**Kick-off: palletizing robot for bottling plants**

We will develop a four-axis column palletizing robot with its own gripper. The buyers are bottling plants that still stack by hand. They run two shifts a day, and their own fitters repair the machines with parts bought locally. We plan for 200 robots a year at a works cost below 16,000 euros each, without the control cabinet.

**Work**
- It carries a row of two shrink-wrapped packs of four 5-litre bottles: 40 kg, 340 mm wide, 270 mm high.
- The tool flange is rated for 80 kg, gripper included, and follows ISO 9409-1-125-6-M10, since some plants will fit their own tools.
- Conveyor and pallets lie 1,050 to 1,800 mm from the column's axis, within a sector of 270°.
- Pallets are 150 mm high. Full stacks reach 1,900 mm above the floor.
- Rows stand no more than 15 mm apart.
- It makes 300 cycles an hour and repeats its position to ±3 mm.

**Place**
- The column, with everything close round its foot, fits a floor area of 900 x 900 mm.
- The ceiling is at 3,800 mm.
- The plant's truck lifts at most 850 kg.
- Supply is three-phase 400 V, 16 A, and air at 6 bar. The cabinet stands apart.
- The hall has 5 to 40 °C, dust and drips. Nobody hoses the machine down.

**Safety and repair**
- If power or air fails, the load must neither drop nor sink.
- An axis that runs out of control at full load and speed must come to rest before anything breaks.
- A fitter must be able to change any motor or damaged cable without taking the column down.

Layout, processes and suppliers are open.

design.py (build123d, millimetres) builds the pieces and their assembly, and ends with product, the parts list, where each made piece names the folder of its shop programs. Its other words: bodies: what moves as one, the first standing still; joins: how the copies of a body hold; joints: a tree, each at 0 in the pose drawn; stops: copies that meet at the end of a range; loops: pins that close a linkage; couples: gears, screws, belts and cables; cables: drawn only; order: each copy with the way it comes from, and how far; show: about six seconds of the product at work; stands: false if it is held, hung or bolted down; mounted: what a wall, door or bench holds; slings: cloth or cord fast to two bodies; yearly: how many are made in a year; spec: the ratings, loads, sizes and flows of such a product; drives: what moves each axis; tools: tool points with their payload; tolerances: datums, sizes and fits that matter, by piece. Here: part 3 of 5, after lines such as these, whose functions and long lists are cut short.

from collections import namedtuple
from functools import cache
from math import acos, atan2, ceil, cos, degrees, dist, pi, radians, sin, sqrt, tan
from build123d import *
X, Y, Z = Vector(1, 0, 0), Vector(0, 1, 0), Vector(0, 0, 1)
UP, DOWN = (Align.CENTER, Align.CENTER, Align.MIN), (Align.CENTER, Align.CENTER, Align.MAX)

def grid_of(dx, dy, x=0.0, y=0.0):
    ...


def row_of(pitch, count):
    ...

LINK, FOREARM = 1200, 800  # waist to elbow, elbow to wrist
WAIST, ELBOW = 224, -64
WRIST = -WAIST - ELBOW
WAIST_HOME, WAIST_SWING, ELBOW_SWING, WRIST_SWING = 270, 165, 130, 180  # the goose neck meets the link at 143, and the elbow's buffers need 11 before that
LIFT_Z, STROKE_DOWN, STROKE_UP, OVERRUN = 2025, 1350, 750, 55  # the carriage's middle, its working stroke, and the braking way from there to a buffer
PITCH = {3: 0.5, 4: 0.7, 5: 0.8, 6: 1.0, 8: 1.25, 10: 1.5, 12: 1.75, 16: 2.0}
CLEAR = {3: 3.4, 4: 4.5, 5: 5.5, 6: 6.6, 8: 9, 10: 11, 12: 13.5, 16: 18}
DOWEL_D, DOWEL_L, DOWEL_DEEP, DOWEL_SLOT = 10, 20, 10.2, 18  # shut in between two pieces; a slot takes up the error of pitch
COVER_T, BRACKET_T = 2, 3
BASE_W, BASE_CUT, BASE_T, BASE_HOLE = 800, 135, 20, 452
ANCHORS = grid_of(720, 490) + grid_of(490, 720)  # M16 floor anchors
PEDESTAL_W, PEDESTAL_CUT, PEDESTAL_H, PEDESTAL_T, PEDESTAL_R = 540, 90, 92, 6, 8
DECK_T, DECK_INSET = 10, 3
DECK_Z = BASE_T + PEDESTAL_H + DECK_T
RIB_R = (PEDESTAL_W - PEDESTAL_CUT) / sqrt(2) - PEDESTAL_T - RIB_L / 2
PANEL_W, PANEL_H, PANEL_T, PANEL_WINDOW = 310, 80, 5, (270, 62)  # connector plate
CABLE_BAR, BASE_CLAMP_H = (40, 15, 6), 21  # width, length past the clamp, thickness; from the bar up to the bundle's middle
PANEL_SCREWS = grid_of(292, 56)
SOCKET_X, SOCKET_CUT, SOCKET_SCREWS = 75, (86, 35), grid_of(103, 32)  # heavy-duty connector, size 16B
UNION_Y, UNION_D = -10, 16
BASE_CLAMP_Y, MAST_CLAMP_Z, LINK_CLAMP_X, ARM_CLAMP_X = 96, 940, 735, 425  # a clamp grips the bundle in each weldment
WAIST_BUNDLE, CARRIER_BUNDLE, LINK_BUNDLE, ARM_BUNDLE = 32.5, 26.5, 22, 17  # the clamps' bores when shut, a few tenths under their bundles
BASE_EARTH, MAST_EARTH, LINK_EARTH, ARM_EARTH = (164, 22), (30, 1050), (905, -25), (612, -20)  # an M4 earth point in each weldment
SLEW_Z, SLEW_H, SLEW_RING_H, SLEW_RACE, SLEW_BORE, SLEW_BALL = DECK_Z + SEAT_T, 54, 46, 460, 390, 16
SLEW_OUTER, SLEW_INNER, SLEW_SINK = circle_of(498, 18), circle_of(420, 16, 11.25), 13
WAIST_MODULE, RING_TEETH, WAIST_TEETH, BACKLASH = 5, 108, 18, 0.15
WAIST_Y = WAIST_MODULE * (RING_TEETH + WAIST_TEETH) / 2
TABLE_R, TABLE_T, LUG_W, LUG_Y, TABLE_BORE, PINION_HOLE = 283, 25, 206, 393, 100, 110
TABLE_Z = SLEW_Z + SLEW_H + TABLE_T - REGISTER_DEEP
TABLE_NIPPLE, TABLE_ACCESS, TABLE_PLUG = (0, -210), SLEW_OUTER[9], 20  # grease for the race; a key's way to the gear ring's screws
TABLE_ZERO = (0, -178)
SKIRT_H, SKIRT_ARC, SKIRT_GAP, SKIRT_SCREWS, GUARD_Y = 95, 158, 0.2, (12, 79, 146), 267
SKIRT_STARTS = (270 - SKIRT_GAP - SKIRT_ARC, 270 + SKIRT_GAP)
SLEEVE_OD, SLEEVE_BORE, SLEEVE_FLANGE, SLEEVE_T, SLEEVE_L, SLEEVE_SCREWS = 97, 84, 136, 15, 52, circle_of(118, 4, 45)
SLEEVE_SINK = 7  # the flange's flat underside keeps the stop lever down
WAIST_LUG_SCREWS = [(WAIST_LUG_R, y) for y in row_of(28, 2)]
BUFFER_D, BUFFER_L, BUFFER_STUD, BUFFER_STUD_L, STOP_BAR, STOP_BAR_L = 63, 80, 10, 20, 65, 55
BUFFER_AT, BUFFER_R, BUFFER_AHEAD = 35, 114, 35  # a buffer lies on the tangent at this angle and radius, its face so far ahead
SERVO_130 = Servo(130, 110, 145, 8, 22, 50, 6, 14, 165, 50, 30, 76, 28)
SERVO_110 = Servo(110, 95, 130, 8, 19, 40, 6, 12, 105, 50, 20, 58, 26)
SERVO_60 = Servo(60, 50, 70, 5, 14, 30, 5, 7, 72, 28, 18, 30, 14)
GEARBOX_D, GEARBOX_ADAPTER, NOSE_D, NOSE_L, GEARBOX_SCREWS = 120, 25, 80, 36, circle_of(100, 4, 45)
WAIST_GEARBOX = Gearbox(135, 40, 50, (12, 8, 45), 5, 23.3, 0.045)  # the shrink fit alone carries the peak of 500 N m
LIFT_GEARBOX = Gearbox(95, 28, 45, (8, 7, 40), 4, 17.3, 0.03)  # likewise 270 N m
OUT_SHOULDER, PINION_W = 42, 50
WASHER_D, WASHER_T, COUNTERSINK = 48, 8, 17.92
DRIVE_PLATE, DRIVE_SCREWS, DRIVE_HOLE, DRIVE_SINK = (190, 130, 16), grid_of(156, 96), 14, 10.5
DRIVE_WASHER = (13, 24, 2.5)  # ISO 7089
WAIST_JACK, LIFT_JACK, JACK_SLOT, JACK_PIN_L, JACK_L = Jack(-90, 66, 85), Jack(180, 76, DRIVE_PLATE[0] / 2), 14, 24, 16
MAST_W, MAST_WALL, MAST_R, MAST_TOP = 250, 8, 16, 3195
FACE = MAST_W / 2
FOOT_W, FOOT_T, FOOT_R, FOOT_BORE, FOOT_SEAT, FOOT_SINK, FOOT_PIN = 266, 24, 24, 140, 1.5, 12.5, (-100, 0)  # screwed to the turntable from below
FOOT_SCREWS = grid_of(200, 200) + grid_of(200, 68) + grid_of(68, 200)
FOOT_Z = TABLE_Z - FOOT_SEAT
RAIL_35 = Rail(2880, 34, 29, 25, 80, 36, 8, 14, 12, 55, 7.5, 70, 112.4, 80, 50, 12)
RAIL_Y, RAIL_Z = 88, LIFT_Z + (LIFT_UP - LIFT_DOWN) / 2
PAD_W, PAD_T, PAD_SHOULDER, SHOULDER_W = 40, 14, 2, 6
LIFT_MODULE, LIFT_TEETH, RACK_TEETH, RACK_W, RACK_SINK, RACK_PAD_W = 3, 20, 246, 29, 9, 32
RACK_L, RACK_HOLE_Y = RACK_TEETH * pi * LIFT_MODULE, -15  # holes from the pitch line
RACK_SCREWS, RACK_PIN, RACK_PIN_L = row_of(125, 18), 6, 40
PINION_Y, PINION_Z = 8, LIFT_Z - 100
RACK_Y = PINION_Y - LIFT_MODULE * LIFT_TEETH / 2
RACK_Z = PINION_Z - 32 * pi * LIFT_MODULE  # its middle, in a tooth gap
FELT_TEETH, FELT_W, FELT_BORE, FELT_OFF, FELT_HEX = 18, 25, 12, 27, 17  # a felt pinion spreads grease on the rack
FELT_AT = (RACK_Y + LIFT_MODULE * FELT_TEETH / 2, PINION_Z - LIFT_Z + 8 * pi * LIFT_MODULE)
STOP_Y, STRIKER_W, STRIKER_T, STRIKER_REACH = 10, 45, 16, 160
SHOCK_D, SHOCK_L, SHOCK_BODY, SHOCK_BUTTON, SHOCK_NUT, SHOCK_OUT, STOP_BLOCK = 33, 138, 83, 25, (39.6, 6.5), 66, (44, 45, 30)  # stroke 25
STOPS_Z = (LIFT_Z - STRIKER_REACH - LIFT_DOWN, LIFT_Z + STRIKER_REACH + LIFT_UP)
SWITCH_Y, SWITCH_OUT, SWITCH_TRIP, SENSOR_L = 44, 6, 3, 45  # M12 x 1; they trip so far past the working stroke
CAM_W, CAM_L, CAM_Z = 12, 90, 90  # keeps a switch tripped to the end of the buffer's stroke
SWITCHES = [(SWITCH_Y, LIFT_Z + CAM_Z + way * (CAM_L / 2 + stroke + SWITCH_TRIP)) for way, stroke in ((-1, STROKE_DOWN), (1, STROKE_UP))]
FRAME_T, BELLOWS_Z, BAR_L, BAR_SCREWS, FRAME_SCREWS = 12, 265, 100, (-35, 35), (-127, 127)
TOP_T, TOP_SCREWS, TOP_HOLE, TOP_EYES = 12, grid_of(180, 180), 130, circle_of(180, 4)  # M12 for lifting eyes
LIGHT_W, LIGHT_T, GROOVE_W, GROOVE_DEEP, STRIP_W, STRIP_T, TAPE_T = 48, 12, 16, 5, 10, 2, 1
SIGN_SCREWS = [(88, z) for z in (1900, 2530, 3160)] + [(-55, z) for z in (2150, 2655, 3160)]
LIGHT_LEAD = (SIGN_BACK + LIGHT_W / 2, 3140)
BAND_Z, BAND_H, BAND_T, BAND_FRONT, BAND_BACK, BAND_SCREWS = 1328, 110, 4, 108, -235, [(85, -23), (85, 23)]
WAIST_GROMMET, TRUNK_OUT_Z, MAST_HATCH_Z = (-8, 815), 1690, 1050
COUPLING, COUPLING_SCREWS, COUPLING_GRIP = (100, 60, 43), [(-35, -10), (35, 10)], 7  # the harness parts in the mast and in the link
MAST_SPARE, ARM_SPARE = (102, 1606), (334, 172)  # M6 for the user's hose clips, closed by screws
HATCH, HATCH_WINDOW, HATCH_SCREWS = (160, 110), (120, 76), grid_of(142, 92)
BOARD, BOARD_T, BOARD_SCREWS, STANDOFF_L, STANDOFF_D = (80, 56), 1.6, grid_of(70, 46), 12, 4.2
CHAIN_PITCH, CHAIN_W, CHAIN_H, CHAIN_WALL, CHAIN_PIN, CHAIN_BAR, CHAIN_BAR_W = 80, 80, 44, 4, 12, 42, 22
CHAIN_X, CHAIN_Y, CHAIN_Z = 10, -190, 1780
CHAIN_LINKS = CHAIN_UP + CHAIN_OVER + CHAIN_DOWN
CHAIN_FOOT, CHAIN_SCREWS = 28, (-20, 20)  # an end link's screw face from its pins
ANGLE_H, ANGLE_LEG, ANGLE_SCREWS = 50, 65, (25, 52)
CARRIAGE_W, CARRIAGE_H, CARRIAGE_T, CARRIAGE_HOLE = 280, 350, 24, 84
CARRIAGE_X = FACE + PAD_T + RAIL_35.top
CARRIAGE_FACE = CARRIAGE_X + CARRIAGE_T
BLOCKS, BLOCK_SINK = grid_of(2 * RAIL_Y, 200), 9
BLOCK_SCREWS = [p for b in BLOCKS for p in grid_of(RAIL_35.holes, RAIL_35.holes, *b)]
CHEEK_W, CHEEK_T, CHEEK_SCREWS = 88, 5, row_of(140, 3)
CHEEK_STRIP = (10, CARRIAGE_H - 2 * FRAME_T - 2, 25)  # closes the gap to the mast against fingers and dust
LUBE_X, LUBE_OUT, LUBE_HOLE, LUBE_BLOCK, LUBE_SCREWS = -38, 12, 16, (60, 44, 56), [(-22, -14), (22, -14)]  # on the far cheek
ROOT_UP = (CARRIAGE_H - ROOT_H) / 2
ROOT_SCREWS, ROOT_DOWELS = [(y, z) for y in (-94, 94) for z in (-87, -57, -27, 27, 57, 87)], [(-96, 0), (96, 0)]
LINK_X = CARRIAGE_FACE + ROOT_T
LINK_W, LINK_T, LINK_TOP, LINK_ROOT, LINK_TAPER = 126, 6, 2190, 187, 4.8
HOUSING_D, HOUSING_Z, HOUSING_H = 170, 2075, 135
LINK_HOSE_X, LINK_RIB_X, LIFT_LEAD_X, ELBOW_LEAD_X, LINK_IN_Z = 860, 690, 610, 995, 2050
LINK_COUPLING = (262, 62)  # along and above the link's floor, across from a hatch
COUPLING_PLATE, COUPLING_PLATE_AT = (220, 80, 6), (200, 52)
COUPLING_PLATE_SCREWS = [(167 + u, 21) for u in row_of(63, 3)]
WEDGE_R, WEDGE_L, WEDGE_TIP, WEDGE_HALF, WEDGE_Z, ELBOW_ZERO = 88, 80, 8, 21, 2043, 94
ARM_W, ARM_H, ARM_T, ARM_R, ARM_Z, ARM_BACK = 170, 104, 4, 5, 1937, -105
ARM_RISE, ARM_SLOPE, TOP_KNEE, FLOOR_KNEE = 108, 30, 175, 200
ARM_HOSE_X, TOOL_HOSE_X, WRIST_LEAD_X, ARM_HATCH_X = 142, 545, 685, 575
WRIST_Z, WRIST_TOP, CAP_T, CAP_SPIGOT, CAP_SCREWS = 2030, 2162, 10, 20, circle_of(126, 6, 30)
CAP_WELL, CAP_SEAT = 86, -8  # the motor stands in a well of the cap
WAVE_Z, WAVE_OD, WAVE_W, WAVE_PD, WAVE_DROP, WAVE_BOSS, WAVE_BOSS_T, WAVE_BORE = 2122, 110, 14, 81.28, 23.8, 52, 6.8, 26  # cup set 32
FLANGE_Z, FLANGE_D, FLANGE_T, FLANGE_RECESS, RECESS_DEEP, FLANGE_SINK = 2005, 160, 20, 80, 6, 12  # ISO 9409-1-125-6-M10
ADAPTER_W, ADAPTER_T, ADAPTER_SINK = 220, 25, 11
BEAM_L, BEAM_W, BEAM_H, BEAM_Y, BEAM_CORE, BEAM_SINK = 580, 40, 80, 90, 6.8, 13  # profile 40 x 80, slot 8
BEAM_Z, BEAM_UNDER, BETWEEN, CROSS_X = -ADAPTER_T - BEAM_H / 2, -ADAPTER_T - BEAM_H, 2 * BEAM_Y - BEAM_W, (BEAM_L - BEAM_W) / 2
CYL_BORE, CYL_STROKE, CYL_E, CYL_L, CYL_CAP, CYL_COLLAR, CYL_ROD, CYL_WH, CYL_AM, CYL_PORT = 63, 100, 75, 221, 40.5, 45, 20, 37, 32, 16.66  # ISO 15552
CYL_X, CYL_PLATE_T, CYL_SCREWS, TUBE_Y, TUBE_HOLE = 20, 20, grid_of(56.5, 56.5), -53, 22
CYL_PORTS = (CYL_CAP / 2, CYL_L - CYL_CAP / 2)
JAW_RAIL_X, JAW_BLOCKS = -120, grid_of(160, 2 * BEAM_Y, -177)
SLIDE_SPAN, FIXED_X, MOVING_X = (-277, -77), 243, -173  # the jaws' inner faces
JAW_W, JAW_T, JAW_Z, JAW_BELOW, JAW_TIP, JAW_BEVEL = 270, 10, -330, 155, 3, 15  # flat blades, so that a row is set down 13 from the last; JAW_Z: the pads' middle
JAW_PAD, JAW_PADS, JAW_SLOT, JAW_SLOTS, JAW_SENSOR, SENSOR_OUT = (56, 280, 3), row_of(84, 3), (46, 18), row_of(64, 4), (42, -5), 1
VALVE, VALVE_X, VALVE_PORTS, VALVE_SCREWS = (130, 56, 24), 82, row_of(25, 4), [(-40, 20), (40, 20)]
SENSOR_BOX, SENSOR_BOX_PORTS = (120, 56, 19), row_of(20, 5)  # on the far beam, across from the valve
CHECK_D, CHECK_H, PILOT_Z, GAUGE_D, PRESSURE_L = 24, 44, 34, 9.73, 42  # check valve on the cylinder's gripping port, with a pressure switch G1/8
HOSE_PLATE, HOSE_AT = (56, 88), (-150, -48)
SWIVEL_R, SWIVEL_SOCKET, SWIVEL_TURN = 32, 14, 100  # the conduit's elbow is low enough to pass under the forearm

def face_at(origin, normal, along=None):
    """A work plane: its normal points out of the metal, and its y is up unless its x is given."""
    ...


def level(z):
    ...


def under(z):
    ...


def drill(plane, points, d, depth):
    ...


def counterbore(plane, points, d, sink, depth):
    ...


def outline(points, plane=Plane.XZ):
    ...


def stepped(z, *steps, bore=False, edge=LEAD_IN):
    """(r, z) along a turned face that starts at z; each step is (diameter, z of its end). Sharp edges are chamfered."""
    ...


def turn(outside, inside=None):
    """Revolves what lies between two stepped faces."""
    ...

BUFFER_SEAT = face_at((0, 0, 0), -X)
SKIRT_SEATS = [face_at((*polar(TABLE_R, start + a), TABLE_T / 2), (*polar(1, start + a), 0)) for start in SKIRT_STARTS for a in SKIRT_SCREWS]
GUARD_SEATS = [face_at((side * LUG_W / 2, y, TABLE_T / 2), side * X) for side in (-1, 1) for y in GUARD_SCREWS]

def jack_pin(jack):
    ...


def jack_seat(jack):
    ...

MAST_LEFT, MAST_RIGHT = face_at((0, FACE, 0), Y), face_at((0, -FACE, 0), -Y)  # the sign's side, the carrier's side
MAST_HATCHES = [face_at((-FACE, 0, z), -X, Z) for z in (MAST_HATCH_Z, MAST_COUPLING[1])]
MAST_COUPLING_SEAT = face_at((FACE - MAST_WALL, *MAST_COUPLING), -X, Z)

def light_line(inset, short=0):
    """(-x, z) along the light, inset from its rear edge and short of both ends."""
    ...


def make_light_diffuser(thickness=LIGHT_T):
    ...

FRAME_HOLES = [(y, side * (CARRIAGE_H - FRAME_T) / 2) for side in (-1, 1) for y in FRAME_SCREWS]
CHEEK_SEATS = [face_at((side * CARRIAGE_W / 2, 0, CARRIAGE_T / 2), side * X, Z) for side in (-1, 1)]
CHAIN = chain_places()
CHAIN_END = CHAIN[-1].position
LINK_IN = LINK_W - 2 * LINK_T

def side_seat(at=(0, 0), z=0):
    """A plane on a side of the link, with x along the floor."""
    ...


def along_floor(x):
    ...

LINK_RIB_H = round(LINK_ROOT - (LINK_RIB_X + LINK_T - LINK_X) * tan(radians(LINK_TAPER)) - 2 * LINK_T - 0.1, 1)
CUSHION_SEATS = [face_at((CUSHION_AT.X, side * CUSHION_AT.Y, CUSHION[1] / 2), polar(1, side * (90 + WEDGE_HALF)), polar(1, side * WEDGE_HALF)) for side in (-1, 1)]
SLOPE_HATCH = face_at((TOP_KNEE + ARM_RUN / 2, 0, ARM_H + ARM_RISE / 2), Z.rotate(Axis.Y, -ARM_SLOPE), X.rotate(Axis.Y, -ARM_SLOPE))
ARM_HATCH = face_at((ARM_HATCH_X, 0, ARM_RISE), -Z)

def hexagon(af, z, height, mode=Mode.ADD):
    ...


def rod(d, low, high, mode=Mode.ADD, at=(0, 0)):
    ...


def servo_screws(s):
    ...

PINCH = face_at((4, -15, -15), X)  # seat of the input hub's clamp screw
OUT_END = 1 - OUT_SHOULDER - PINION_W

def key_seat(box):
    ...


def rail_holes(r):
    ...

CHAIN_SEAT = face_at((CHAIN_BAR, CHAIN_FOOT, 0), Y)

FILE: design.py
def make_carrier_link(end=False):
    """Eyes outside at x = 0, pins inside one pitch on; an end link has a foot with two inserts."""
    with BuildPart() as link:
        inner, reach = CHAIN_W / 2 - 2 * CHAIN_WALL, CHAIN_BAR + CHAIN_BAR_W / 2
        with BuildSketch(level(inner + CHAIN_WALL + 0.2)):
            Circle(CHAIN_H / 2)
            Rectangle(reach, CHAIN_H, align=(Align.MIN, Align.CENTER))
            Circle(CHAIN_PIN / 2 + 0.1, mode=Mode.SUBTRACT)
        extrude(amount=CHAIN_WALL - 0.2)
        with BuildSketch(level(inner)), Locations((CHAIN_PITCH, 0)):
            Circle(CHAIN_H / 2)
            Rectangle(CHAIN_PITCH - reach + CHAIN_BAR_W, CHAIN_H, align=(Align.MAX, Align.CENTER))
        extrude(amount=CHAIN_WALL)
        rod(CHAIN_PIN, inner, CHAIN_W / 2, at=(CHAIN_PITCH, 0))
        with Locations((CHAIN_BAR, 0, 0)):
            Box(CHAIN_BAR_W, CHAIN_H, CHAIN_W / 2, align=UP)
            Box(CHAIN_BAR_W, CHAIN_H - 2 * CHAIN_WALL, inner, align=UP, mode=Mode.SUBTRACT)
        mirror(about=Plane.XY)
        if end:
            with Locations(CHAIN_SEAT):
                Box(CHAIN_BAR_W, 2 * inner, 10, align=DOWN)
            drill(CHAIN_SEAT, [(0, v) for v in CHAIN_SCREWS], 6, 10)
    return link.part


def make_carrier_grip():
    with BuildPart() as grip:
        with BuildSketch(Plane.YZ):
            Rectangle(CHAIN_H - 2 * CHAIN_WALL + 1, CHAIN_W - 4 * CHAIN_WALL + 1)  # the end link's bars squeeze it
            Circle(CARRIER_BUNDLE / 2, mode=Mode.SUBTRACT)  # one bore for the whole bundle
        extrude(amount=CHAIN_BAR_W / 2, both=True)
    return grip.part


def make_diffuser_tape():
    return make_light_diffuser(TAPE_T)


def make_light_strip():
    with BuildPart() as strip:  # two lengths with a corner link at the knee
        extrude(outline(light_line((LIGHT_W - STRIP_W) / 2, 26) + light_line((LIGHT_W + STRIP_W) / 2, 26)[::-1], Plane.XY), amount=STRIP_T)
    return strip.part


def make_sensor():
    with BuildPart() as sensor:
        turn(stepped(-SENSOR_L, (9, 8 - SENSOR_L), (12, 0)))
    return sensor.part


def make_connector():
    with BuildPart() as socket:
        Box(113, 43, 5, align=UP)
        with BuildSketch():
            RectangleRounded(93, 43, 5)
        extrude(amount=29)
        Box(SOCKET_CUT[0] - 2, SOCKET_CUT[1] - 1, 18, align=DOWN)
        drill(level(29), [(x, y) for x in row_of(9, 8) for y in row_of(8, 4)], 3, 10)  # the contacts of both inserts
        drill(level(5), SOCKET_SCREWS, CLEAR[4], 5)
    return socket.part


def make_air_union():
    with BuildPart() as union:
        turn(stepped(-20, (UNION_D, 0), (15, 24)))
        hexagon(19, 0, 6)
        Hole(4)
    return union.part


TAG_HOLE, TAG_D, TAG_T, TAG_NECK, TAG_BARREL, TAG_SLEEVE, TOOTHED_T = 4.3, 8.5, 0.8, 7.8, 4, 10.5, 0.5


def make_ring_terminal():
    with BuildPart() as tag:
        with BuildSketch():
            Circle(TAG_D / 2)
            Rectangle(TAG_NECK - 0.2, 0.85 * TAG_BARREL, align=(Align.MIN, Align.CENTER))
            Circle(TAG_HOLE / 2, mode=Mode.SUBTRACT)
        extrude(amount=TAG_T)
        with BuildSketch(face_at((TAG_NECK - 0.8, 0, TAG_BARREL / 2), X)):
            Circle(TAG_BARREL / 2)
            Circle(TAG_BARREL / 2 - TAG_T, mode=Mode.SUBTRACT)
        extrude(amount=4.8)
    return tag.part


def make_terminal_sleeve():
    with BuildPart() as sleeve:
        with BuildSketch(face_at((TAG_NECK, 0, TAG_BARREL / 2), X)):
            Circle(TAG_BARREL / 2 + 0.45)
            Circle(TAG_BARREL / 2 + 0.03, mode=Mode.SUBTRACT)
        extrude(amount=TAG_SLEEVE)
    return sleeve.part


def make_cable_clamp(c):
    with BuildPart() as clamp:
        rod(c.stud, -c.stud, c.reach)
        hexagon(1.5 * c.stud + 1, 0, 0.8 * c.stud)
        with Locations(face_at((0, 0, c.reach), Y)):  # two lined halves and the two screws that draw them shut
            Cylinder(c.bundle / 2 + 4, 20)
            Box(c.bundle + 28, 8, 20)
            Cylinder(c.bundle / 2, 20, mode=Mode.SUBTRACT)
    return clamp.part


def make_lubricator():
    """Pump, battery and distributor in a block, with the cartridge on top."""
    with BuildPart() as pump:
        Box(*LUBE_BLOCK, align=UP)
        with Locations(face_at((0, 0, LUBE_BLOCK[2] / 2), Y)):
            Cylinder(24, 110, align=UP)
        fillet(pump.edges().sort_by(Axis.Y)[-1], 8)
        counterbore(level(LUBE_BLOCK[2]), LUBE_SCREWS, 5, LUBE_BLOCK[2] - 15, LUBE_BLOCK[2])
    return pump.part


def make_grease_nipple():
    with BuildPart() as nipple:
        turn([(2.4, -5.5), (3, -4.9), (3, 3), (2.45, 4.4), (2.45, 5.8), (3.25, 6.8), (3.25, 7.9), (1.6, 10.5)])
        with BuildSketch():
            RegularPolygon(7 / 2, 6, major_radius=False, rotation=30)
        extrude(amount=3)
        rod(2.5, -5.5, 3, Mode.SUBTRACT)
    return nipple.part


def make_grease_relief():
    with BuildPart() as vent:
        turn(stepped(-5.5, (6, 7)))
        hexagon(8, 0, 5)
    return vent.part


CYL_PORT_SEATS = [face_at((0, CYL_E / 2, -z), Y, way) for z, way in zip(CYL_PORTS, (-Z, Z))]


REED = (28, 8, 6)
REED_SEATS = [face_at((CYL_E / 2 - 1.5, -20, z), X, way) for z, way in ((CYL_CAP + 22 - CYL_L, Z), (-CYL_CAP - 22, -Z))]  # where the piston ends: shut on nothing, and open


def make_cylinder_switch():
    with BuildPart() as switch:
        Box(*REED, align=UP)
        Hole(CLEAR[3] / 2)
    return switch.part


def make_cylinder_body():
    with BuildPart() as body:
        with BuildSketch(level(0), level(CYL_CAP - CYL_L)):
            RectangleRounded(CYL_E, CYL_E, 7.5)
        extrude(amount=-CYL_CAP)
        with BuildSketch():
            RectangleRounded(CYL_E - 3, CYL_E - 3, 9)
        extrude(amount=-CYL_L)
        rod(CYL_COLLAR - 0.1, -CYL_L - 4, 27)
        rod(CYL_BORE, CYL_CAP - CYL_L, -CYL_CAP, Mode.SUBTRACT)
        rod(CYL_ROD + 0.2, -CYL_CAP, 27, Mode.SUBTRACT)
        drill(level(0), CYL_SCREWS, 8, 16)
        for seat in REED_SEATS:
            drill(seat, [(0, 0)], 3, 6)
        for seat in CYL_PORT_SEATS:
            drill(seat, [(0, 0)], CYL_PORT, 10)
    return body.part


def make_cylinder_rod():
    with BuildPart() as piston:
        rod(CYL_BORE - 0.2, CYL_CAP - CYL_L + 0.1, -CYL_CAP - CYL_STROKE - 0.1)
        turn(stepped(CYL_CAP - CYL_L + 1, (CYL_ROD, CYL_WH), (16, CYL_WH + CYL_AM), edge=0.3))
    return piston.part


ELBOW_MOUTH, ELBOW_TOP = (23.5, 0, 16), 23.5
PILOT_MOUTH, GAUGE_SEAT = (ELBOW_MOUTH[0], 0, PILOT_Z), face_at((0, -CHECK_D / 2, PILOT_Z - 4), -Y)


def make_push_in_elbow():
    with BuildPart() as elbow:
        turn(stepped(-8, (CYL_PORT, 0), (16, ELBOW_TOP)))
        hexagon(20, 0, 6)
        with Locations(face_at(ELBOW_MOUTH, X)):
            Cylinder(7, ELBOW_MOUTH[0], align=DOWN)
        drill(face_at(ELBOW_MOUTH, X), [(0, 0)], 8, ELBOW_MOUTH[0])
        rod(5.6, -8, ELBOW_MOUTH[2], Mode.SUBTRACT)
        Hole(4 / 2)  # the pilot line's outlet
    return elbow.part


def make_check_valve():
    """Lets air in, and out only while the opening port has pressure; its poppet isn't drawn"""
    with BuildPart() as valve:
        turn(stepped(-8, (CYL_PORT, 1)))
        hexagon(CHECK_D, 0, CHECK_H)
        for mouth, tube in ((ELBOW_MOUTH, 8), (PILOT_MOUTH, 4)):
            with Locations(face_at(mouth, X)):
                Cylinder(tube / 2 + 3, mouth[0], align=DOWN)
        drill(face_at(ELBOW_MOUTH, X), [(0, 0)], 8, ELBOW_MOUTH[0])
        drill(face_at(PILOT_MOUTH, X), [(0, 0)], 4, 14)
        rod(5.6, -8, PILOT_Z, Mode.SUBTRACT)
        drill(GAUGE_SEAT, [(0, 0)], GAUGE_D, 8)
        drill(GAUGE_SEAT, [(0, 0)], 3, CHECK_D / 2)
    return valve.part


def make_pressure_switch():
    with BuildPart() as switch:
        turn(stepped(-6.5, (GAUGE_D, 0), (16, PRESSURE_L)))
        hexagon(17, 0, 8)
    return switch.part


BOX_MOUTHS = [(x, -SENSOR_BOX[1] / 2 - 10, SENSOR_BOX[2] / 2) for x in SENSOR_BOX_PORTS]  # jaw shut, jaw open, trunk, pack sensor, pressure


def make_sensor_box():
    with BuildPart() as box:
        Box(*SENSOR_BOX, align=UP)
        fillet(box.edges().filter_by(Axis.Z), 6)
        for mouth in BOX_MOUTHS:
            with Locations(face_at(mouth, -Y)):
                Cylinder(6, 12, align=DOWN)
        drill(level(SENSOR_BOX[2]), VALVE_SCREWS, CLEAR[4], SENSOR_BOX[2])
    return box.part


VALVE_MOUTHS = [(x, -VALVE[1] / 2 - 10, VALVE[2] / 2) for x in VALVE_PORTS]  # coil plug, supply, A, B


def make_valve():
    with BuildPart() as valve:
        Box(*VALVE, align=UP)
        chamfer(valve.edges().filter_by(Axis.Z), 12)
        for mouth in VALVE_MOUTHS:
            with Locations(face_at(mouth, -Y)):
                Cylinder(7, 12, align=DOWN)
        for x in VALVE_PORTS[2:]:  # exhaust throttles, which set the jaw's speed
            with Locations(face_at((x, VALVE[1] / 2, VALVE[2] / 2), Y)):
                Cylinder(6, 10, align=UP)
        drill(level(VALVE[2]), VALVE_SCREWS, CLEAR[4], VALVE[2])
    return valve.part


# ================================================================ frames of the links
BASE, MAST = Location(), Rot(0, 0, WAIST)
AT_ELBOW = MAST * Pos(LINK, 0, 0)
FORE = AT_ELBOW * Rot(0, 0, ELBOW) * Pos(0, 0, ARM_Z)
AT_WRIST = AT_ELBOW * Rot(0, 0, ELBOW) * Pos(FOREARM, 0, 0)
TOOL = AT_WRIST * Rot(0, 0, WRIST) * Pos(0, 0, FLANGE_Z)


def on(frame, origin, normal, along=None):
    return frame * face_at(origin, normal, along).location


def spots(frames, plane, points=((0, 0),)):
    """A place at each point of a plane, in each of the frames."""
    return [f * plane.location * Pos(*p) for f in (frames if isinstance(frames, list) else [frames]) for p in points]


PANEL = on(BASE, (0, PEDESTAL_W / 2, BASE_T + PEDESTAL_H / 2), Y)
SOCKETS = spots(PANEL, level(PANEL_T), [(-SOCKET_X, 0), (SOCKET_X, 0)])
LEVER = Pos(0, 0, DECK_Z) * Rot(0, 0, WAIST_HOME + 180)
WAIST_STOPS = [on(LEVER * Rot(0, 0, side * BUFFER_AT), (BUFFER_R, side * (BUFFER_L - BUFFER_AHEAD), STOP_BAR / 2), -side * Z, side * Y) for side in (-1, 1)]
TABLE = MAST * Pos(0, 0, TABLE_Z - TABLE_T)
DRIVES = [MAST * Pos(0, WAIST_Y, TABLE_Z + DRIVE_PLATE[2]), on(MAST, (CARRIAGE_FACE + DRIVE_PLATE[2], PINION_Y, PINION_Z), X)]
MESH_TURN = ((WAIST + 90) * RING_TEETH / 360 % 1 - 0.5) * 360 / WAIST_TEETH - 90  # sets a pinion tooth into a gap of the ring
OUTPUTS = [DRIVES[0] * Rot(0, 0, MESH_TURN), DRIVES[1]]
MOTORS = {"Waist": DRIVES[0] * Pos(0, 0, WAIST_GEARBOX.length), "Lift": DRIVES[1] * Pos(0, 0, LIFT_GEARBOX.length) * Rot(0, 0, -90),
          "Elbow": AT_ELBOW * Pos(0, 0, HOUSING_Z + HOUSING_H) * Rot(0, 0, 180), "Wrist": AT_WRIST * Pos(0, 0, WRIST_TOP + CAP_SEAT) * Rot(0, 0, 180)}
RAILS = [on(MAST, (FACE + PAD_T, side * RAIL_Y, RAIL_Z), X, -side * Z) for side in (-1, 1)]
RACK = on(MAST, (FACE + PAD_T, RACK_Y, RACK_Z), X, -Z)
LIFT_STOPS = [on(MAST, (FACE + STOP_BLOCK[0] / 2, STOP_Y, z - way * SHOCK_OUT), way * Z) for z, way in zip(STOPS_Z, (1, -1))]
CARRIAGE = on(MAST, (CARRIAGE_X, 0, LIFT_Z), X)
CARRIAGE_LOW, CARRIAGE_TOP = LIFT_Z - CARRIAGE_H / 2, LIFT_Z + CARRIAGE_H / 2
FELT = on(CARRIAGE, (*FELT_AT, 0), -Z)
BARS = [on(MAST, (FACE, 0, z), X) for z in (BELLOWS_Z + FRAME_T / 2, MAST_TOP - FRAME_T / 2)]
SIGN = MAST * MAST_LEFT.offset(BRACKET_T).location
ROOT = CARRIAGE * Pos(0, ROOT_UP, CARRIAGE_T)
FLOOR = MAST * Pos(LINK_X, 0, LINK_TOP - LINK_ROOT) * Rot(0, -LINK_TAPER, 0)
LINK_SIDES = [on(MAST, (LINK_X, y, LINK_TOP), -Y) for y in (LINK_W / 2, -LINK_IN / 2)]
PLATE_SEAT = LINK_SIDES[0] * side_seat(z=LINK_T).location
COUPLINGS = {"mast": MAST * MAST_COUPLING_SEAT.location, "carriage": PLATE_SEAT * Pos(*LINK_COUPLING, COUPLING_PLATE[2])}
ANGLES = [on(MAST, (CHAIN_X - CHAIN_FOOT, -FACE, CHAIN_Z + CHAIN_BAR), -Y, -X), on(MAST, (CHAIN_END.X + CHAIN_FOOT, -LINK_W / 2, CHAIN_END.Z - CHAIN_BAR), -Y, X)]
CHAIN_BODIES = ["mast", *(f"carrier link {k}" for k in range(1, CHAIN_LINKS - 1)), "carriage"]
HATCHES = {"carriage": [on(FLOOR, (along_floor(LINK_HOSE_X), 0, 0), -Z), LINK_SIDES[1] * side_seat(LINK_COUPLING, LINK_T).location],
           "forearm": FORE * SLOPE_HATCH.location, "mast": MAST * MAST_HATCHES[1].location}
BOARD_HATCHES = {"mast": MAST * MAST_HATCHES[0].location, "forearm": FORE * ARM_HATCH.location}
BOARDS = {body: on(hatch, (0, 0, COVER_T - STANDOFF_L), -Z) for body, hatch in BOARD_HATCHES.items()}
ELBOW_FITTINGS = [MAST * Pos(LINK_HOSE_X, 0, LINK_TOP), FORE * Pos(ARM_HOSE_X, 0, ARM_H)]
HOSE_SEAT = TOOL * Pos(*HOSE_AT, -ADAPTER_T)
TOOL_FITTINGS = [FORE * Pos(TOOL_HOSE_X, 0, ARM_RISE + ARM_H), HOSE_SEAT * Pos(0, 0, BRACKET_T) * Rot(0, 0, SWIVEL_TURN)]
WEDGE = AT_ELBOW * Pos(0, 0, WEDGE_Z) * Rot(0, 0, 180)
CUSHIONS = [WEDGE * seat.location for seat in CUSHION_SEATS]
WAVE = AT_WRIST * Pos(0, 0, WAVE_Z) * Rot(0, 0, 180)
SIDE_BEAMS = [on(TOOL, (0, side * BEAM_Y, BEAM_Z), X, side * Y) for side in (-1, 1)]
CYLINDER = on(TOOL, (CYL_X, 0, BEAM_Z), -X, Y)
JAW_RAILS = [on(TOOL, (JAW_RAIL_X, side * BEAM_Y, BEAM_UNDER), -Z) for side in (-1, 1)]
JAWS = {body: on(TOOL, (x, 0, JAW_Z), way) for body, x, way in (("tool", FIXED_X, X), ("jaw", MOVING_X, -X))}
VALVE_SEAT = on(TOOL, (VALVE_X, -BEAM_Y - BEAM_W / 2, BEAM_Z), -Y)
BOX_SEAT = on(TOOL, (VALVE_X, BEAM_Y + BEAM_W / 2, BEAM_Z), Y)
GRIP_PORT, OPEN_PORT = (CYLINDER * seat.location for seat in CYL_PORT_SEATS)
REEDS = [CYLINDER * seat.location for seat in REED_SEATS]
SWITCH_SEATS = [on(MAST, (FACE + SWITCH_OUT, y, z), X) for y, z in SWITCHES]
PACK_SENSOR = on(JAWS["jaw"], (*JAW_SENSOR, -SENSOR_OUT), -Z)
ARM_LANE, ARM_CEILING = ARM_RISE + 60, ARM_RISE + ARM_H - ARM_T
Clamp = namedtuple("Clamp", "bundle stud reach body seat")  # reach: from the wall to the bundle's middle
CLAMPS = {"Base": Clamp(WAIST_BUNDLE, 6, BASE_CLAMP_H, "base", on(BASE, (0, BASE_CLAMP_Y, BASE_T + PEDESTAL_H / 2 - BASE_CLAMP_H), Z)),
          "Mast": Clamp(WAIST_BUNDLE, 8, FACE - MAST_WALL, "mast", on(MAST, (MAST_WALL - FACE, 0, MAST_CLAMP_Z), X)),
          "Link": Clamp(LINK_BUNDLE, 6, LINK_RIB_H / 2, "carriage", on(MAST, (LINK_CLAMP_X, 0, LINK_TOP - LINK_T), -Z, Y)),
          "Forearm": Clamp(ARM_BUNDLE, 4, ARM_CEILING - ARM_LANE, "forearm", on(FORE, (ARM_CLAMP_X, 0, ARM_CEILING), -Z, Y))}
EARTHS = {"base": on(BASE, (BASE_EARTH[0], PEDESTAL_W / 2 - PEDESTAL_T, BASE_T + PEDESTAL_H / 2 + BASE_EARTH[1]), -Y, -Z), "mast": on(MAST, (FACE - MAST_WALL, *MAST_EARTH), -X, Z),
          "carriage": on(MAST, (*LINK_EARTH, LINK_TOP - LINK_T), -Z), "forearm": on(FORE, (*ARM_EARTH, ARM_CEILING), -Z)}

# ================================================================ parts list: what each piece is, and where its copies lie on which body
PIECES, PLACES = {}, {}
S235, S355, GEAR_STEEL, C45 = "mild steel S235", "structural steel S355", "case-hardening steel 16MnCr5", "steel C45"
AL_SHEET, AL_PLATE, AL_PROFILE = "aluminium 5052-H32", "aluminium 6061-T6", "aluminium 6063-T6"
WHITE, ORANGE, BLACK, ANODISED = "#ecebf1 paint", "#d97a1e paint", "#17151a paint", "anodised aluminium"


def listed(name, entry, bodies):
    PIECES[name] = entry
    PLACES[name] = [(body.replace("_", " "), p) for body, places in bodies.items() for p in (places if isinstance(places, list) else [places])]


def made(name, material, finish, **bodies):
    listed(name, {"folder": name.lower().replace(" ", "_"), "material": material, "finish": finish}, bodies)


def standard(name, size, **bodies):
    listed(name, {"bought": size} | ({"finish": "blackened steel"} if size.startswith("ISO4762") else {}), bodies)


def bought(name, sold_as, material, finish, grams, threads=(), **bodies):
    listed(name, {"bought": sold_as, "material": material, "finish": finish, "grams": grams} | ({"threads": list(threads)} if threads else {}), bodies)


def threads_at(plane, points, d, depth, pitch=None, male=False):
    return [{"male": male, "d": d, "pitch": pitch or PITCH[d], "from": list(plane.from_local_coords((*p, 0))), "to": list(plane.from_local_coords((*p, -depth)))} for p in points]


def stud(d, length, pitch=None, z=0):
    return threads_at(level(z), [(0, 0)], d, length, pitch, male=True)


def nut_thread(d, height, pitch):
    return threads_at(level(height), [(0, 0)], d, height, pitch)


def on_earths(z):
    return {body: seat * Pos(0, 0, z) for body, seat in EARTHS.items()}


# ---- base
made("Base plate", S355, WHITE, base=BASE)
made("Pedestal front", S235, WHITE, base=on(BASE, (0, -PEDESTAL_W / 2, BASE_T + PEDESTAL_H / 2), Y))
made("Pedestal rear", S235, WHITE, base=on(BASE, (0, PEDESTAL_W / 2, BASE_T + PEDESTAL_H / 2), -Y))
made("Base rib", S235, WHITE, base=[on(Rot(0, 0, 45 + 90 * k), (RIB_R, DECK_T / 2, BASE_T + PEDESTAL_H / 2), -Y) for k in range(4)])
made("Deck", S355, WHITE, base=Pos(0, 0, DECK_Z - DECK_T))
made("Seat ring", S355, WHITE, base=Pos(0, 0, DECK_Z))
made("Lever pivot", S355, WHITE, base=Pos(0, 0, DECK_Z - DECK_T))

made("Buffer block", S355, WHITE, base=WAIST_STOPS)
made("Stop lever", S355, "zinc steel", stop_lever=LEVER)
made("Connector plate", S235, "zinc steel", base=PANEL)
made("Cable bar", S235, "zinc steel", base=CLAMPS["Base"].seat)
ANCHOR_L = 55  # above the floor; what lies in the concrete isn't drawn
bought("Floor anchor", "bonded anchor stud M16", "steel", "zinc steel", 85, stud(16, ANCHOR_L, z=ANCHOR_L), base=spots(BASE, level(0), ANCHORS))
standard("Anchor washer", "ISO7089 M16", base=spots(BASE, level(BASE_T), ANCHORS))
standard("Anchor nut", "ISO4032 M16", base=spots(BASE, level(BASE_T + 3), ANCHORS))
# At full load, reach and speed the waist brings 455 J to its buffer, the lift 150 J and the elbow 215 J.
bought("Waist buffer", "cellular polyurethane buffer 63 x 80, 480 J over 50 mm, 28 kN, stud M10", "polyurethane rubber", "#d8c48a rubber", 160, stud(BUFFER_STUD, BUFFER_STUD_L),
       base=spots(WAIST_STOPS, BUFFER_SEAT))
bought("Power connector", "heavy-duty bulkhead connector 16B, 32 poles and earth, 500 V 16 A", "aluminium", "grey paint", 260, base=SOCKETS[0])
bought("Signal connector", "heavy-duty bulkhead connector 16B, 72 poles, 10 A", "aluminium", "grey paint", 260, base=SOCKETS[1])
standard("Connector screw", "ISO4762 M4x10", base=spots(SOCKETS, level(5), SOCKET_SCREWS))
bought("Air union", "push-in bulkhead union M16 x 1, 8 mm tube", "brass", "nickel", 45, stud(UNION_D, 20, 1), base=PANEL * Pos(0, UNION_Y, PANEL_T))
RING_TERMINAL = "crimp ring terminal M4, blue, 1.5-2.5 mm2"
bought("Earth contact washer", "toothed lock washer 4.3, DIN 6798 A", "spring steel", "zinc steel", 0.2, **on_earths(0))
bought("Earth terminal", RING_TERMINAL, "copper, tinned", "tin", 0.74, **on_earths(TOOTHED_T))
bought("Earth terminal sleeve", RING_TERMINAL, "pvc", "blue plastic", 0.09, **on_earths(TOOTHED_T))
bought("Earth lock washer", "toothed lock washer 4.3, DIN 6798 J", "spring steel", "zinc steel", 0.2, **on_earths(TOOTHED_T + TAG_T))
standard("Earth screw", "ISO4762 M4x6", **on_earths(2 * TOOTHED_T + TAG_T))
for where, c in CLAMPS.items():
    bought(f"{where} cable clamp", f"rubber-lined cable clamp {c.bundle}, stud M{c.stud}", "steel", "zinc steel", 2 * c.bundle, stud(c.stud, c.stud), **{c.body: c.seat})
standard("Panel screw", "ISO7380 M5x10", base=spots(PANEL, level(PANEL_T), PANEL_SCREWS))

# ---- waist
SLEWING = "four-point slewing ring bearing 390 x 550 x 54, sealed, external gear module 5, 108 teeth, static moment 30000 N m"
bought("Slewing gear ring", SLEWING, "alloy steel", "grey steel", 20500, base=Pos(0, 0, SLEW_Z))
bought("Slewing inner ring", SLEWING, "alloy steel", "grey steel", 17500, threads_at(level(SLEW_H), SLEW_INNER, 12, 25), mast=MAST * Pos(0, 0, SLEW_Z))
standard("Gear ring screw", "ISO4762 M12x55", base=spots(BASE, level(SLEW_Z + SLEW_RING_H - SLEW_SINK), SLEW_OUTER))
made("Turntable", S355, WHITE, mast=TABLE)
listed("Turntable screw", {"bought": "ISO4762 M12x45", "finish": "zinc steel"}, {"mast": spots(TABLE, level(TABLE_T), SLEW_INNER)})
bought("Access plug", "screw plug DIN908 M20x1.5, steel, hexagon socket 10", S235, "zinc steel", 42, stud(TABLE_PLUG, 11.75, 1.5, -2.25), mast=TABLE * Pos(*TABLE_ACCESS, TABLE_T))
made("Waist stop lug", S355, "zinc steel", mast=TABLE)
listed("Stop lug screw", {"bought": "ISO4762 M12x45", "finish": "zinc steel"}, {"mast": spots(TABLE, level(TABLE_T), WAIST_LUG_SCREWS)})
bought("Zero hole plug", "push-in rubber plug for a 5 mm hole", "rubber", "white rubber", 0.4, mast=TABLE * Pos(*TABLE_ZERO, TABLE_T))
made("Cable sleeve", "acetal (POM)", "black plastic", mast=TABLE * Pos(0, 0, -SLEEVE_T))
standard("Sleeve screw, thread lock", "ISO4762 M5x16", mast=spots(TABLE, under(SLEEVE_SINK - SLEEVE_T), SLEEVE_SCREWS))
made("Skirt", S235, WHITE, mast=[on(MAST * Rot(0, 0, a + SKIRT_ARC), (0, 0, TABLE_Z - SKIRT_H / 2), -X) for a in SKIRT_STARTS])
made("Pinion guard", S235, WHITE, mast=on(MAST, (0, LUG_Y + COVER_T, TABLE_Z - SKIRT_H / 2), -Y))
made("Guard floor", S235, WHITE, mast=MAST * Pos(0, 0, TABLE_Z - SKIRT_H))
standard("Skirt screw", "ISO7380 M5x10", mast=[TABLE * seat.offset(COVER_T).location for seat in SKIRT_SEATS + GUARD_SEATS])

# ---- the four servos, and the two pinion drives
SERVOS = {"Waist": (SERVO_130, "mast", "AC servo motor 130, 400 V, 2.3 kW, 15 N m, 1500 rpm, with 16 N m brake and absolute encoder", (8600, 3600, 1600, 600)),
          "Lift": (SERVO_130, "carriage", "AC servo motor 130, 400 V, 3.1 kW, 15 N m, 2000 rpm, with 22 N m brake and absolute encoder", (8600, 3600, 1900, 600)),
          "Elbow": (SERVO_110, "carriage", "AC servo motor 110, 400 V, 750 W, 2.4 N m, 3000 rpm, with 8 N m brake and absolute encoder", (3300, 1300, 1000, 350)),
          "Wrist": (SERVO_60, "forearm", "AC servo motor 60, 400 V, 400 W, 1.27 N m, 3000 rpm, with 1.3 N m brake and absolute encoder", (900, 330, 150, 120))}
for axis, (servo, body, sold_as, grams) in SERVOS.items():
    bought(f"{axis} motor stator", sold_as, "aluminium", BLACK, grams[0], **{body: MOTORS[axis]})
    bought(f"{axis} motor rotor", sold_as, "steel", "bright steel", grams[1], threads_at(under(-servo.shaft_l), [(0, 0)], servo.key, 16), **{f"{axis.lower()}_rotor": MOTORS[axis]})
    bought(f"{axis} motor brake", sold_as, "steel", "grey steel", grams[2], **{body: MOTORS[axis]})
    bought(f"{axis} motor encoder", sold_as, "aluminium", BLACK, grams[3], **{body: MOTORS[axis]})
GEARBOXES = {"Waist": (20, "600 N m peak, 380 N m rated, shaft 40 in taper roller bearings for 14 kN", 5600, 2900),
             "Lift": (10, "300 N m, shaft 28", 3900, 1500)}  # ratio, rating, grams of case and output
for k, (axis, (ratio, rating, case, output)) in enumerate(GEARBOXES.items()):
    sold_as, body, shaft = f"planetary gearbox 120, {ratio} to 1, {rating}", SERVOS[axis][1], f"{axis.lower()}_pinion"
    bought(f"{axis} gearbox case", sold_as, "steel", "bright steel", case, threads_at(under(0), GEARBOX_SCREWS, 10, 18), **{body: DRIVES[k]})
    bought(f"{axis} gearbox adapter", sold_as, "aluminium", BLACK, 850, threads_at(level(0), servo_screws(SERVO_130), 8, 20), **{body: MOTORS[axis]})
    bought(f"{axis} gearbox output", sold_as, "alloy steel", "bright steel", output, threads_at(under(OUT_END), [(0, 0)], 8, 19), **{shaft: OUTPUTS[k]})
    bought(f"{axis} gearbox input", sold_as, "alloy steel", "bright steel", 480, threads_at(PINCH.offset(-4.75), [(0, 0)], 5, 13), **{f"{axis.lower()}_rotor": MOTORS[axis]})
    made(f"{axis} pinion", GEAR_STEEL, "blackened steel", **{shaft: OUTPUTS[k] * Pos(0, 0, -OUT_SHOULDER - PINION_W)})


def on_outputs(plane):
    return {"waist_pinion": OUTPUTS[0] * plane.location, "lift_pinion": OUTPUTS[1] * plane.location}


def on_drives(plane, points=((0, 0),)):
    return {"mast": spots(DRIVES[0], plane, points), "carriage": spots(DRIVES[1], plane, points)}


standard("Clamp hub screw", "ISO4762 M5x16", waist_rotor=MOTORS["Waist"] * PINCH.location, lift_rotor=MOTORS["Lift"] * PINCH.location)
bought("Waist pinion key", "parallel key DIN6885 A 12 x 8 x 45, steel C45", C45, "bright steel", 32, waist_pinion=spots(OUTPUTS[0], key_seat(WAIST_GEARBOX)))
bought("Pinion key", "parallel key DIN6885 A 8 x 7 x 40, steel C45", C45, "bright steel", 17, lift_pinion=spots(OUTPUTS[1], key_seat(LIFT_GEARBOX)))
made("Pinion retainer", C45, "blackened steel", **on_outputs(under(-OUT_SHOULDER - PINION_W)))
standard("Retainer screw, thread lock", "ISO10642 M8x25", **on_outputs(under(-OUT_SHOULDER - PINION_W - WASHER_T)))
DRIVE_SEATS = [drive * Pos(0, 0, -DRIVE_PLATE[2]) for drive in DRIVES]
made("Drive plate", S355, "blackened steel", mast=DRIVE_SEATS[0])
made("Lift drive plate", S355, "blackened steel", carriage=DRIVE_SEATS[1])
JACKS = list(zip(("mast", "carriage"), DRIVE_SEATS, (WAIST_JACK, LIFT_JACK)))
standard("Drive dowel", f"ISO2338 {DOWEL_D}x{JACK_PIN_L}", **{body: seat * Pos(*jack_pin(jack), -DOWEL_DEEP) for body, seat, jack in JACKS})
standard("Jack screw, thread lock", f"ISO4026 M8x{JACK_L}", **{body: spots(seat, jack_seat(jack).offset(jack.pin + DOWEL_D / 2 + JACK_L - jack.edge)) for body, seat, jack in JACKS})
standard("Gearbox screw, thread lock", "ISO4762 M10x20", **on_drives(under(DRIVE_SINK - DRIVE_PLATE[2]), GEARBOX_SCREWS))
standard("Drive plate washer", "ISO7089 M12", **on_drives(level(0), DRIVE_SCREWS))
standard("Drive plate screw", "ISO4762 M12x40", **on_drives(level(DRIVE_WASHER[2]), DRIVE_SCREWS))
for axis, size in (("Waist", "M8x30"), ("Lift", "M8x30"), ("Elbow", "M8x25"), ("Wrist", "M5x16")):
    servo, body = SERVOS[axis][:2]
    standard(f"{axis} motor screw", f"ISO4762 {size}", **{body: spots(MOTORS[axis], level(servo.flange), servo_screws(servo))})

# ---- mast
made("Mast foot", S355, WHITE, mast=MAST * Pos(0, 0, FOOT_Z))
standard("Foot screw", "ISO4762 M12x30", mast=spots(TABLE, under(FOOT_SINK), FOOT_SCREWS))
SPRING_PIN = "slotted spring pin ISO 8752 6 x 40, heavy duty, 26.04 kN", "spring steel", "oiled spring steel", 5.3
bought("Foot pin", *SPRING_PIN, mast=on(TABLE, (*FOOT_PIN, 0), -Z))
made("Mast tube", S355, WHITE, mast=MAST)
made("Rail pad", S355, "bright steel", mast=spots(RAILS, level(-PAD_T)))
made("Rack pad", S355, "bright steel", mast=on(MAST, (FACE, RACK_Y + RACK_HOLE_Y, RACK_Z), X, -Z))
made("Bellows bar", S235, WHITE, mast=BARS)
made("Stop block", S235, WHITE, mast=LIFT_STOPS)
bought("Lift buffer", "hydraulic safety shock absorber M33 x 1.5, stroke 25, 310 J", "steel", "blackened steel", 510, stud(SHOCK_D, SHOCK_BODY, 1.5, SHOCK_OUT - SHOCK_L + SHOCK_BODY), mast=LIFT_STOPS)
bought("Buffer lock nut", "slotted lock ring M33 x 1.5", "steel", "blackened steel", 18, nut_thread(SHOCK_D, SHOCK_NUT[1], 1.5), mast=LIFT_STOPS)
made("Top frame", S235, WHITE, mast=MAST * Pos(0, 0, MAST_TOP - TOP_T))
made("Top cover", S235, BLACK, mast=MAST * Pos(0, 0, MAST_TOP))
standard("Top screw", "ISO7380 M5x10", mast=spots(MAST, level(MAST_TOP + BRACKET_T), TOP_SCREWS))
GUIDE_35, GUIDE_15 = "profile rail and carriage 35, standard, 2880 long, 49.5 kN", "profile rail and carriage 15, standard, 340 long, 11.4 kN"


def block_threads(r):
    return threads_at(level(r.top), grid_of(r.holes, r.holes), r.screw, r.deep)


bought("Lift rail", GUIDE_35, "bearing steel", "ground steel", 18100, mast=RAILS)
standard("Lift rail screw", "ISO4762 M8x30", mast=spots(RAILS, level(RAIL_35.high - RAIL_35.sink), rail_holes(RAIL_35)))
bought("Lift block", GUIDE_35, "bearing steel", "ground steel", 1450, block_threads(RAIL_35), carriage=[on(CARRIAGE, (*b, -RAIL_35.top), Z, Y) for b in BLOCKS])
bought("Rack", "rack module 3, 29 x 29, induction hardened, cut to 246 teeth", C45, "ground steel", 13100, mast=RACK)
standard("Rack screw", "ISO4762 M8x30", mast=spots(RACK, level(RACK_W - RACK_SINK), [(x, RACK_HOLE_Y) for x in RACK_SCREWS]))
bought("Rack dowel", *SPRING_PIN, mast=RACK * Pos(0, RACK_HOLE_Y, RACK_W) * Rot(0, 0, 90))
bought("Overtravel switch", "inductive safety proximity switch M12 x 1, 24 V, 4 mm, two OSSD outputs, normally closed, PL d", "brass", "nickel", 25, stud(12, SENSOR_L - 8, 1), mast=SWITCH_SEATS)
SENSOR_NUT = "thin lock nut M12 x 1, 17 across flats", "brass", "nickel", 4, nut_thread(12, 4, 1)
bought("Switch lock nut", *SENSOR_NUT, mast=spots(SWITCH_SEATS, level(-SWITCH_OUT)))
made("Bellows frame", AL_SHEET, "black anodised aluminium", mast=[MAST * Pos(0, 0, z) for z in (BELLOWS_Z, MAST_TOP - FRAME_T)],
     carriage=[MAST * Pos(0, 0, z) for z in (CARRIAGE_LOW, CARRIAGE_TOP - FRAME_T)])
standard("Bellows screw", "ISO4762 M5x35", mast=spots(BARS, level(CARRIAGE_X - FACE), [(y, 0) for y in BAR_SCREWS]), carriage=spots(CARRIAGE, level(CARRIAGE_T), FRAME_HOLES))
bought("Lower bellows", "pleated way cover 280 x 75, 54 folds 30 deep, 140 to 2700 long, lower", "fabric", "#2b2a2e fabric", 950, mast=MAST * Pos(0, 0, BELLOWS_Z + FRAME_T))
bought("Upper bellows", "pleated way cover 280 x 75, 54 folds 30 deep, 140 to 2700 long, upper", "fabric", "#2b2a2e fabric", 950, carriage=MAST * Pos(0, 0, CARRIAGE_TOP))
made("Sign panel", AL_SHEET, BLACK, mast=MAST * MAST_LEFT.location)
standard("Sign screw", "ISO7380 M5x10", mast=spots(SIGN, level(0), [(-x, z) for x, z in SIGN_SCREWS]))
bought("Light strip", "amber LED strip 24 V 12 W, 10 x 1400, self-adhesive", "silicone", "#ffb400 plastic", 40, mast=SIGN)
bought("Diffuser tape", "double-sided foam tape, 1 thick", "foam", "white plastic", 35, mast=SIGN)
made("Light diffuser", "acrylic", "#ffc81e plastic", mast=SIGN * Pos(0, 0, TAPE_T))
made("Transport bracket", S235, WHITE, mast=on(MAST, (BAND_BACK, 0, BAND_Z), X))
standard("Bracket screw", "ISO4762 M8x12", mast=[on(MAST, (x, side * (FACE + BAND_T), BAND_Z + z), side * Y) for side in (-1, 1) for x, z in BAND_SCREWS])

# ---- hatches, boards and cable ways
made("Hatch", S235, ORANGE, carriage=HATCHES["carriage"], forearm=HATCHES["forearm"])
listed("Mast hatch", PIECES["Hatch"] | {"finish": WHITE}, {"mast": HATCHES["mast"]})
made("Board hatch", S235, WHITE, mast=BOARD_HATCHES["mast"])
listed("Arm board hatch", PIECES["Board hatch"] | {"finish": ORANGE}, {"forearm": BOARD_HATCHES["forearm"]})
standard("Hatch screw", "ISO7380 M4x6", **{body: spots(hatch, level(COVER_T), HATCH_SCREWS) for body, hatch in HATCHES.items()})
standard("Board hatch screw", "ISO7380 M4x6", **{body: spots(hatch, level(COVER_T), HATCH_SCREWS) for body, hatch in BOARD_HATCHES.items()})
standard("Standoff", "STANDOFF M3x12", **{body: spots(hatch, under(COVER_T), BOARD_SCREWS) for body, hatch in BOARD_HATCHES.items()})
made("IO board", "FR4", "green plastic", **BOARDS)
standard("Board screw", "ISO4762 M3x6", **{body: spots(board, level(BOARD_T), BOARD_SCREWS) for body, board in BOARDS.items()})
bought("Harness coupling", "modular plug connector in split hoods, with 3 power, 3 encoder, signal and air modules and earth, 500 V 25 A", "aluminium", "grey paint", 420, **COUPLINGS)
standard("Coupling screw", "ISO4762 M5x12", **{body: spots(seat, level(COUPLING_GRIP), COUPLING_SCREWS) for body, seat in COUPLINGS.items()})
made("Coupling plate", S235, "zinc steel", carriage=PLATE_SEAT)
standard("Coupling plate screw", "ISO7380 M6x12", carriage=[on(PLATE_SEAT, (*p, -LINK_T), -Z) for p in COUPLING_PLATE_SCREWS])
standard("Blanking screw", "ISO4762 M6x8", mast=on(MAST, (MAST_SPARE[0], FACE, MAST_SPARE[1]), Y),
         forearm=[on(FORE, (ARM_SPARE[0], side * ARM_W / 2, ARM_SPARE[1]), side * Y) for side in (-1, 1)])
bought("Small grommet", "slit push-in rubber grommet for a 40 mm hole", "rubber", "black rubber", 10, mast=on(MAST, (WAIST_GROMMET[0], FACE, WAIST_GROMMET[1]), Y),
       carriage=[on(FLOOR, (along_floor(LIFT_LEAD_X), 0, 0), -Z), MAST * Pos(ELBOW_LEAD_X, 0, LINK_TOP)], forearm=FORE * Pos(WRIST_LEAD_X, 0, ARM_RISE + ARM_H))
bought("Large grommet", "slit push-in rubber grommet for a 50 mm hole", "rubber", "black rubber", 13,
       mast=on(MAST, (CHAIN_X, -FACE, TRUNK_OUT_Z), -Y), carriage=on(MAST, (CHAIN_END.X, -LINK_W / 2, LINK_IN_Z), -Y))
bought("Light grommet", "push-in rubber grommet for a 10 mm hole", "rubber", "black rubber", 1.5, mast=on(MAST, (LIGHT_LEAD[0], FACE, LIGHT_LEAD[1]), Y))
bought("Carrier end link", "cable carrier chain 80 x 44, end link with inserts", "PA6", "black plastic", 85, threads_at(CHAIN_SEAT, [(0, v) for v in CHAIN_SCREWS], 6, 10),
       mast=MAST * CHAIN[0], carriage=MAST * CHAIN[-1])
bought("Carrier link", "cable carrier chain 80 x 44, link of 80 pitch", "PA6", "black plastic", 65, **{b: MAST * p for b, p in zip(CHAIN_BODIES[1:-1], CHAIN[1:-1])})
bought("Carrier cable grip", "slit rubber strain relief insert for the cable carrier", "rubber", "black rubber", 45,
       **{CHAIN_BODIES[k]: MAST * CHAIN[k] * Pos(CHAIN_BAR, 0) for k in (0, -1)})
made("Mast carrier bracket", S235, WHITE, mast=ANGLES[0])
made("Arm carrier bracket", S235, ORANGE, carriage=ANGLES[1])
standard("Angle screw", "ISO4762 M6x10", **{b: spots(a, level(BRACKET_T), [(u, 0) for u in ANGLE_SCREWS]) for b, a in zip(("mast", "carriage"), ANGLES)})
standard("End link screw", "ISO4762 M6x12", **{CHAIN_BODIES[k]: spots(MAST * CHAIN[k], CHAIN_SEAT.offset(BRACKET_T), [(0, v) for v in CHAIN_SCREWS]) for k in (0, -1)})
bought("Elbow conduit fitting", "conduit fitting M40 x 1.5", "PA6", "black plastic", 32, stud(40, 14, 1.5), carriage=ELBOW_FITTINGS[0], forearm=ELBOW_FITTINGS[1])
bought("Elbow conduit nut", "nylon lock nut M40 x 1.5", "PA6", "black plastic", 7, nut_thread(40, 7, 1.5),
       carriage=spots(ELBOW_FITTINGS[0], under(-LINK_T)), forearm=spots(ELBOW_FITTINGS[1], under(-ARM_T)))
bought("Tool conduit fitting", "conduit fitting M25 x 1.5", "PA6", "black plastic", 15, stud(25, 14, 1.5), forearm=TOOL_FITTINGS[0])
bought("Tool conduit elbow", "swivelling 90 degree conduit fitting M25 x 1.5", "PA6", "black plastic", 28, stud(25, 11, 1.5), tool=TOOL_FITTINGS[1])
bought("Tool conduit nut", "nylon lock nut M25 x 1.5", "PA6", "black plastic", 3, nut_thread(25, 6, 1.5),
       forearm=spots(TOOL_FITTINGS[0], under(-ARM_T)), tool=spots(TOOL_FITTINGS[1], under(-BRACKET_T)))

# ---- carriage, inner link and elbow
made("Carriage plate", S355, ORANGE, carriage=CARRIAGE)
made("Striker", S355, ORANGE, carriage=[on(CARRIAGE, (STOP_Y, z, 0), -Z) for z in row_of(2 * STRIKER_REACH - STRIKER_T, 2)])
made("Switch cam", S355, ORANGE, carriage=on(CARRIAGE, (SWITCH_Y, CAM_Z, 0), -Z))
standard("Lift block screw", "ISO4762 M8x25", carriage=spots(CARRIAGE, level(CARRIAGE_T - BLOCK_SINK), BLOCK_SCREWS))
CHEEKS = [CARRIAGE * seat.location for seat in CHEEK_SEATS]
made("Cheek", S235, ORANGE, carriage=CHEEKS[1])
made("Lubricator cheek", S235, ORANGE, carriage=CHEEKS[0])
LUBRICATOR = CHEEKS[0] * Pos(LUBE_X, 0, CHEEK_T)
bought("Cheek strip", "self-adhesive rubber strip 10 x 25", "rubber", "black rubber", 95, carriage=spots(CHEEKS, under(0), [((CARRIAGE_T + CHEEK_STRIP[0]) / 2 - CHEEK_W, 0)]))
bought("Lubricator", "self-contained piston grease lubricator 125 ml, 50 bar, with its own battery and a progressive distributor of five outlets", "aluminium", "grey paint", 620, carriage=LUBRICATOR)
FELT_UNIT = "felt lubrication pinion module 3, 18 teeth, on its axle M8"
bought("Felt axle", FELT_UNIT, "steel", "zinc steel", 80, stud(8, 12), carriage=FELT)
bought("Felt pinion", FELT_UNIT, "felt", "#b9b39f fabric", 22, felt_pinion=FELT * Pos(0, 0, FELT_OFF))
standard("Lubricator screw", "ISO4762 M5x20", carriage=spots(LUBRICATOR, level(15), LUBE_SCREWS))
standard("Cheek screw", "ISO7380 M5x12", carriage=spots(CHEEKS, level(CHEEK_T), [(0, z) for z in CHEEK_SCREWS]))
made("Root flange", S355, ORANGE, carriage=ROOT)
standard("Root dowel", f"ISO2338 {DOWEL_D}x{DOWEL_L}", carriage=spots(ROOT, level(-DOWEL_DEEP), ROOT_DOWELS))
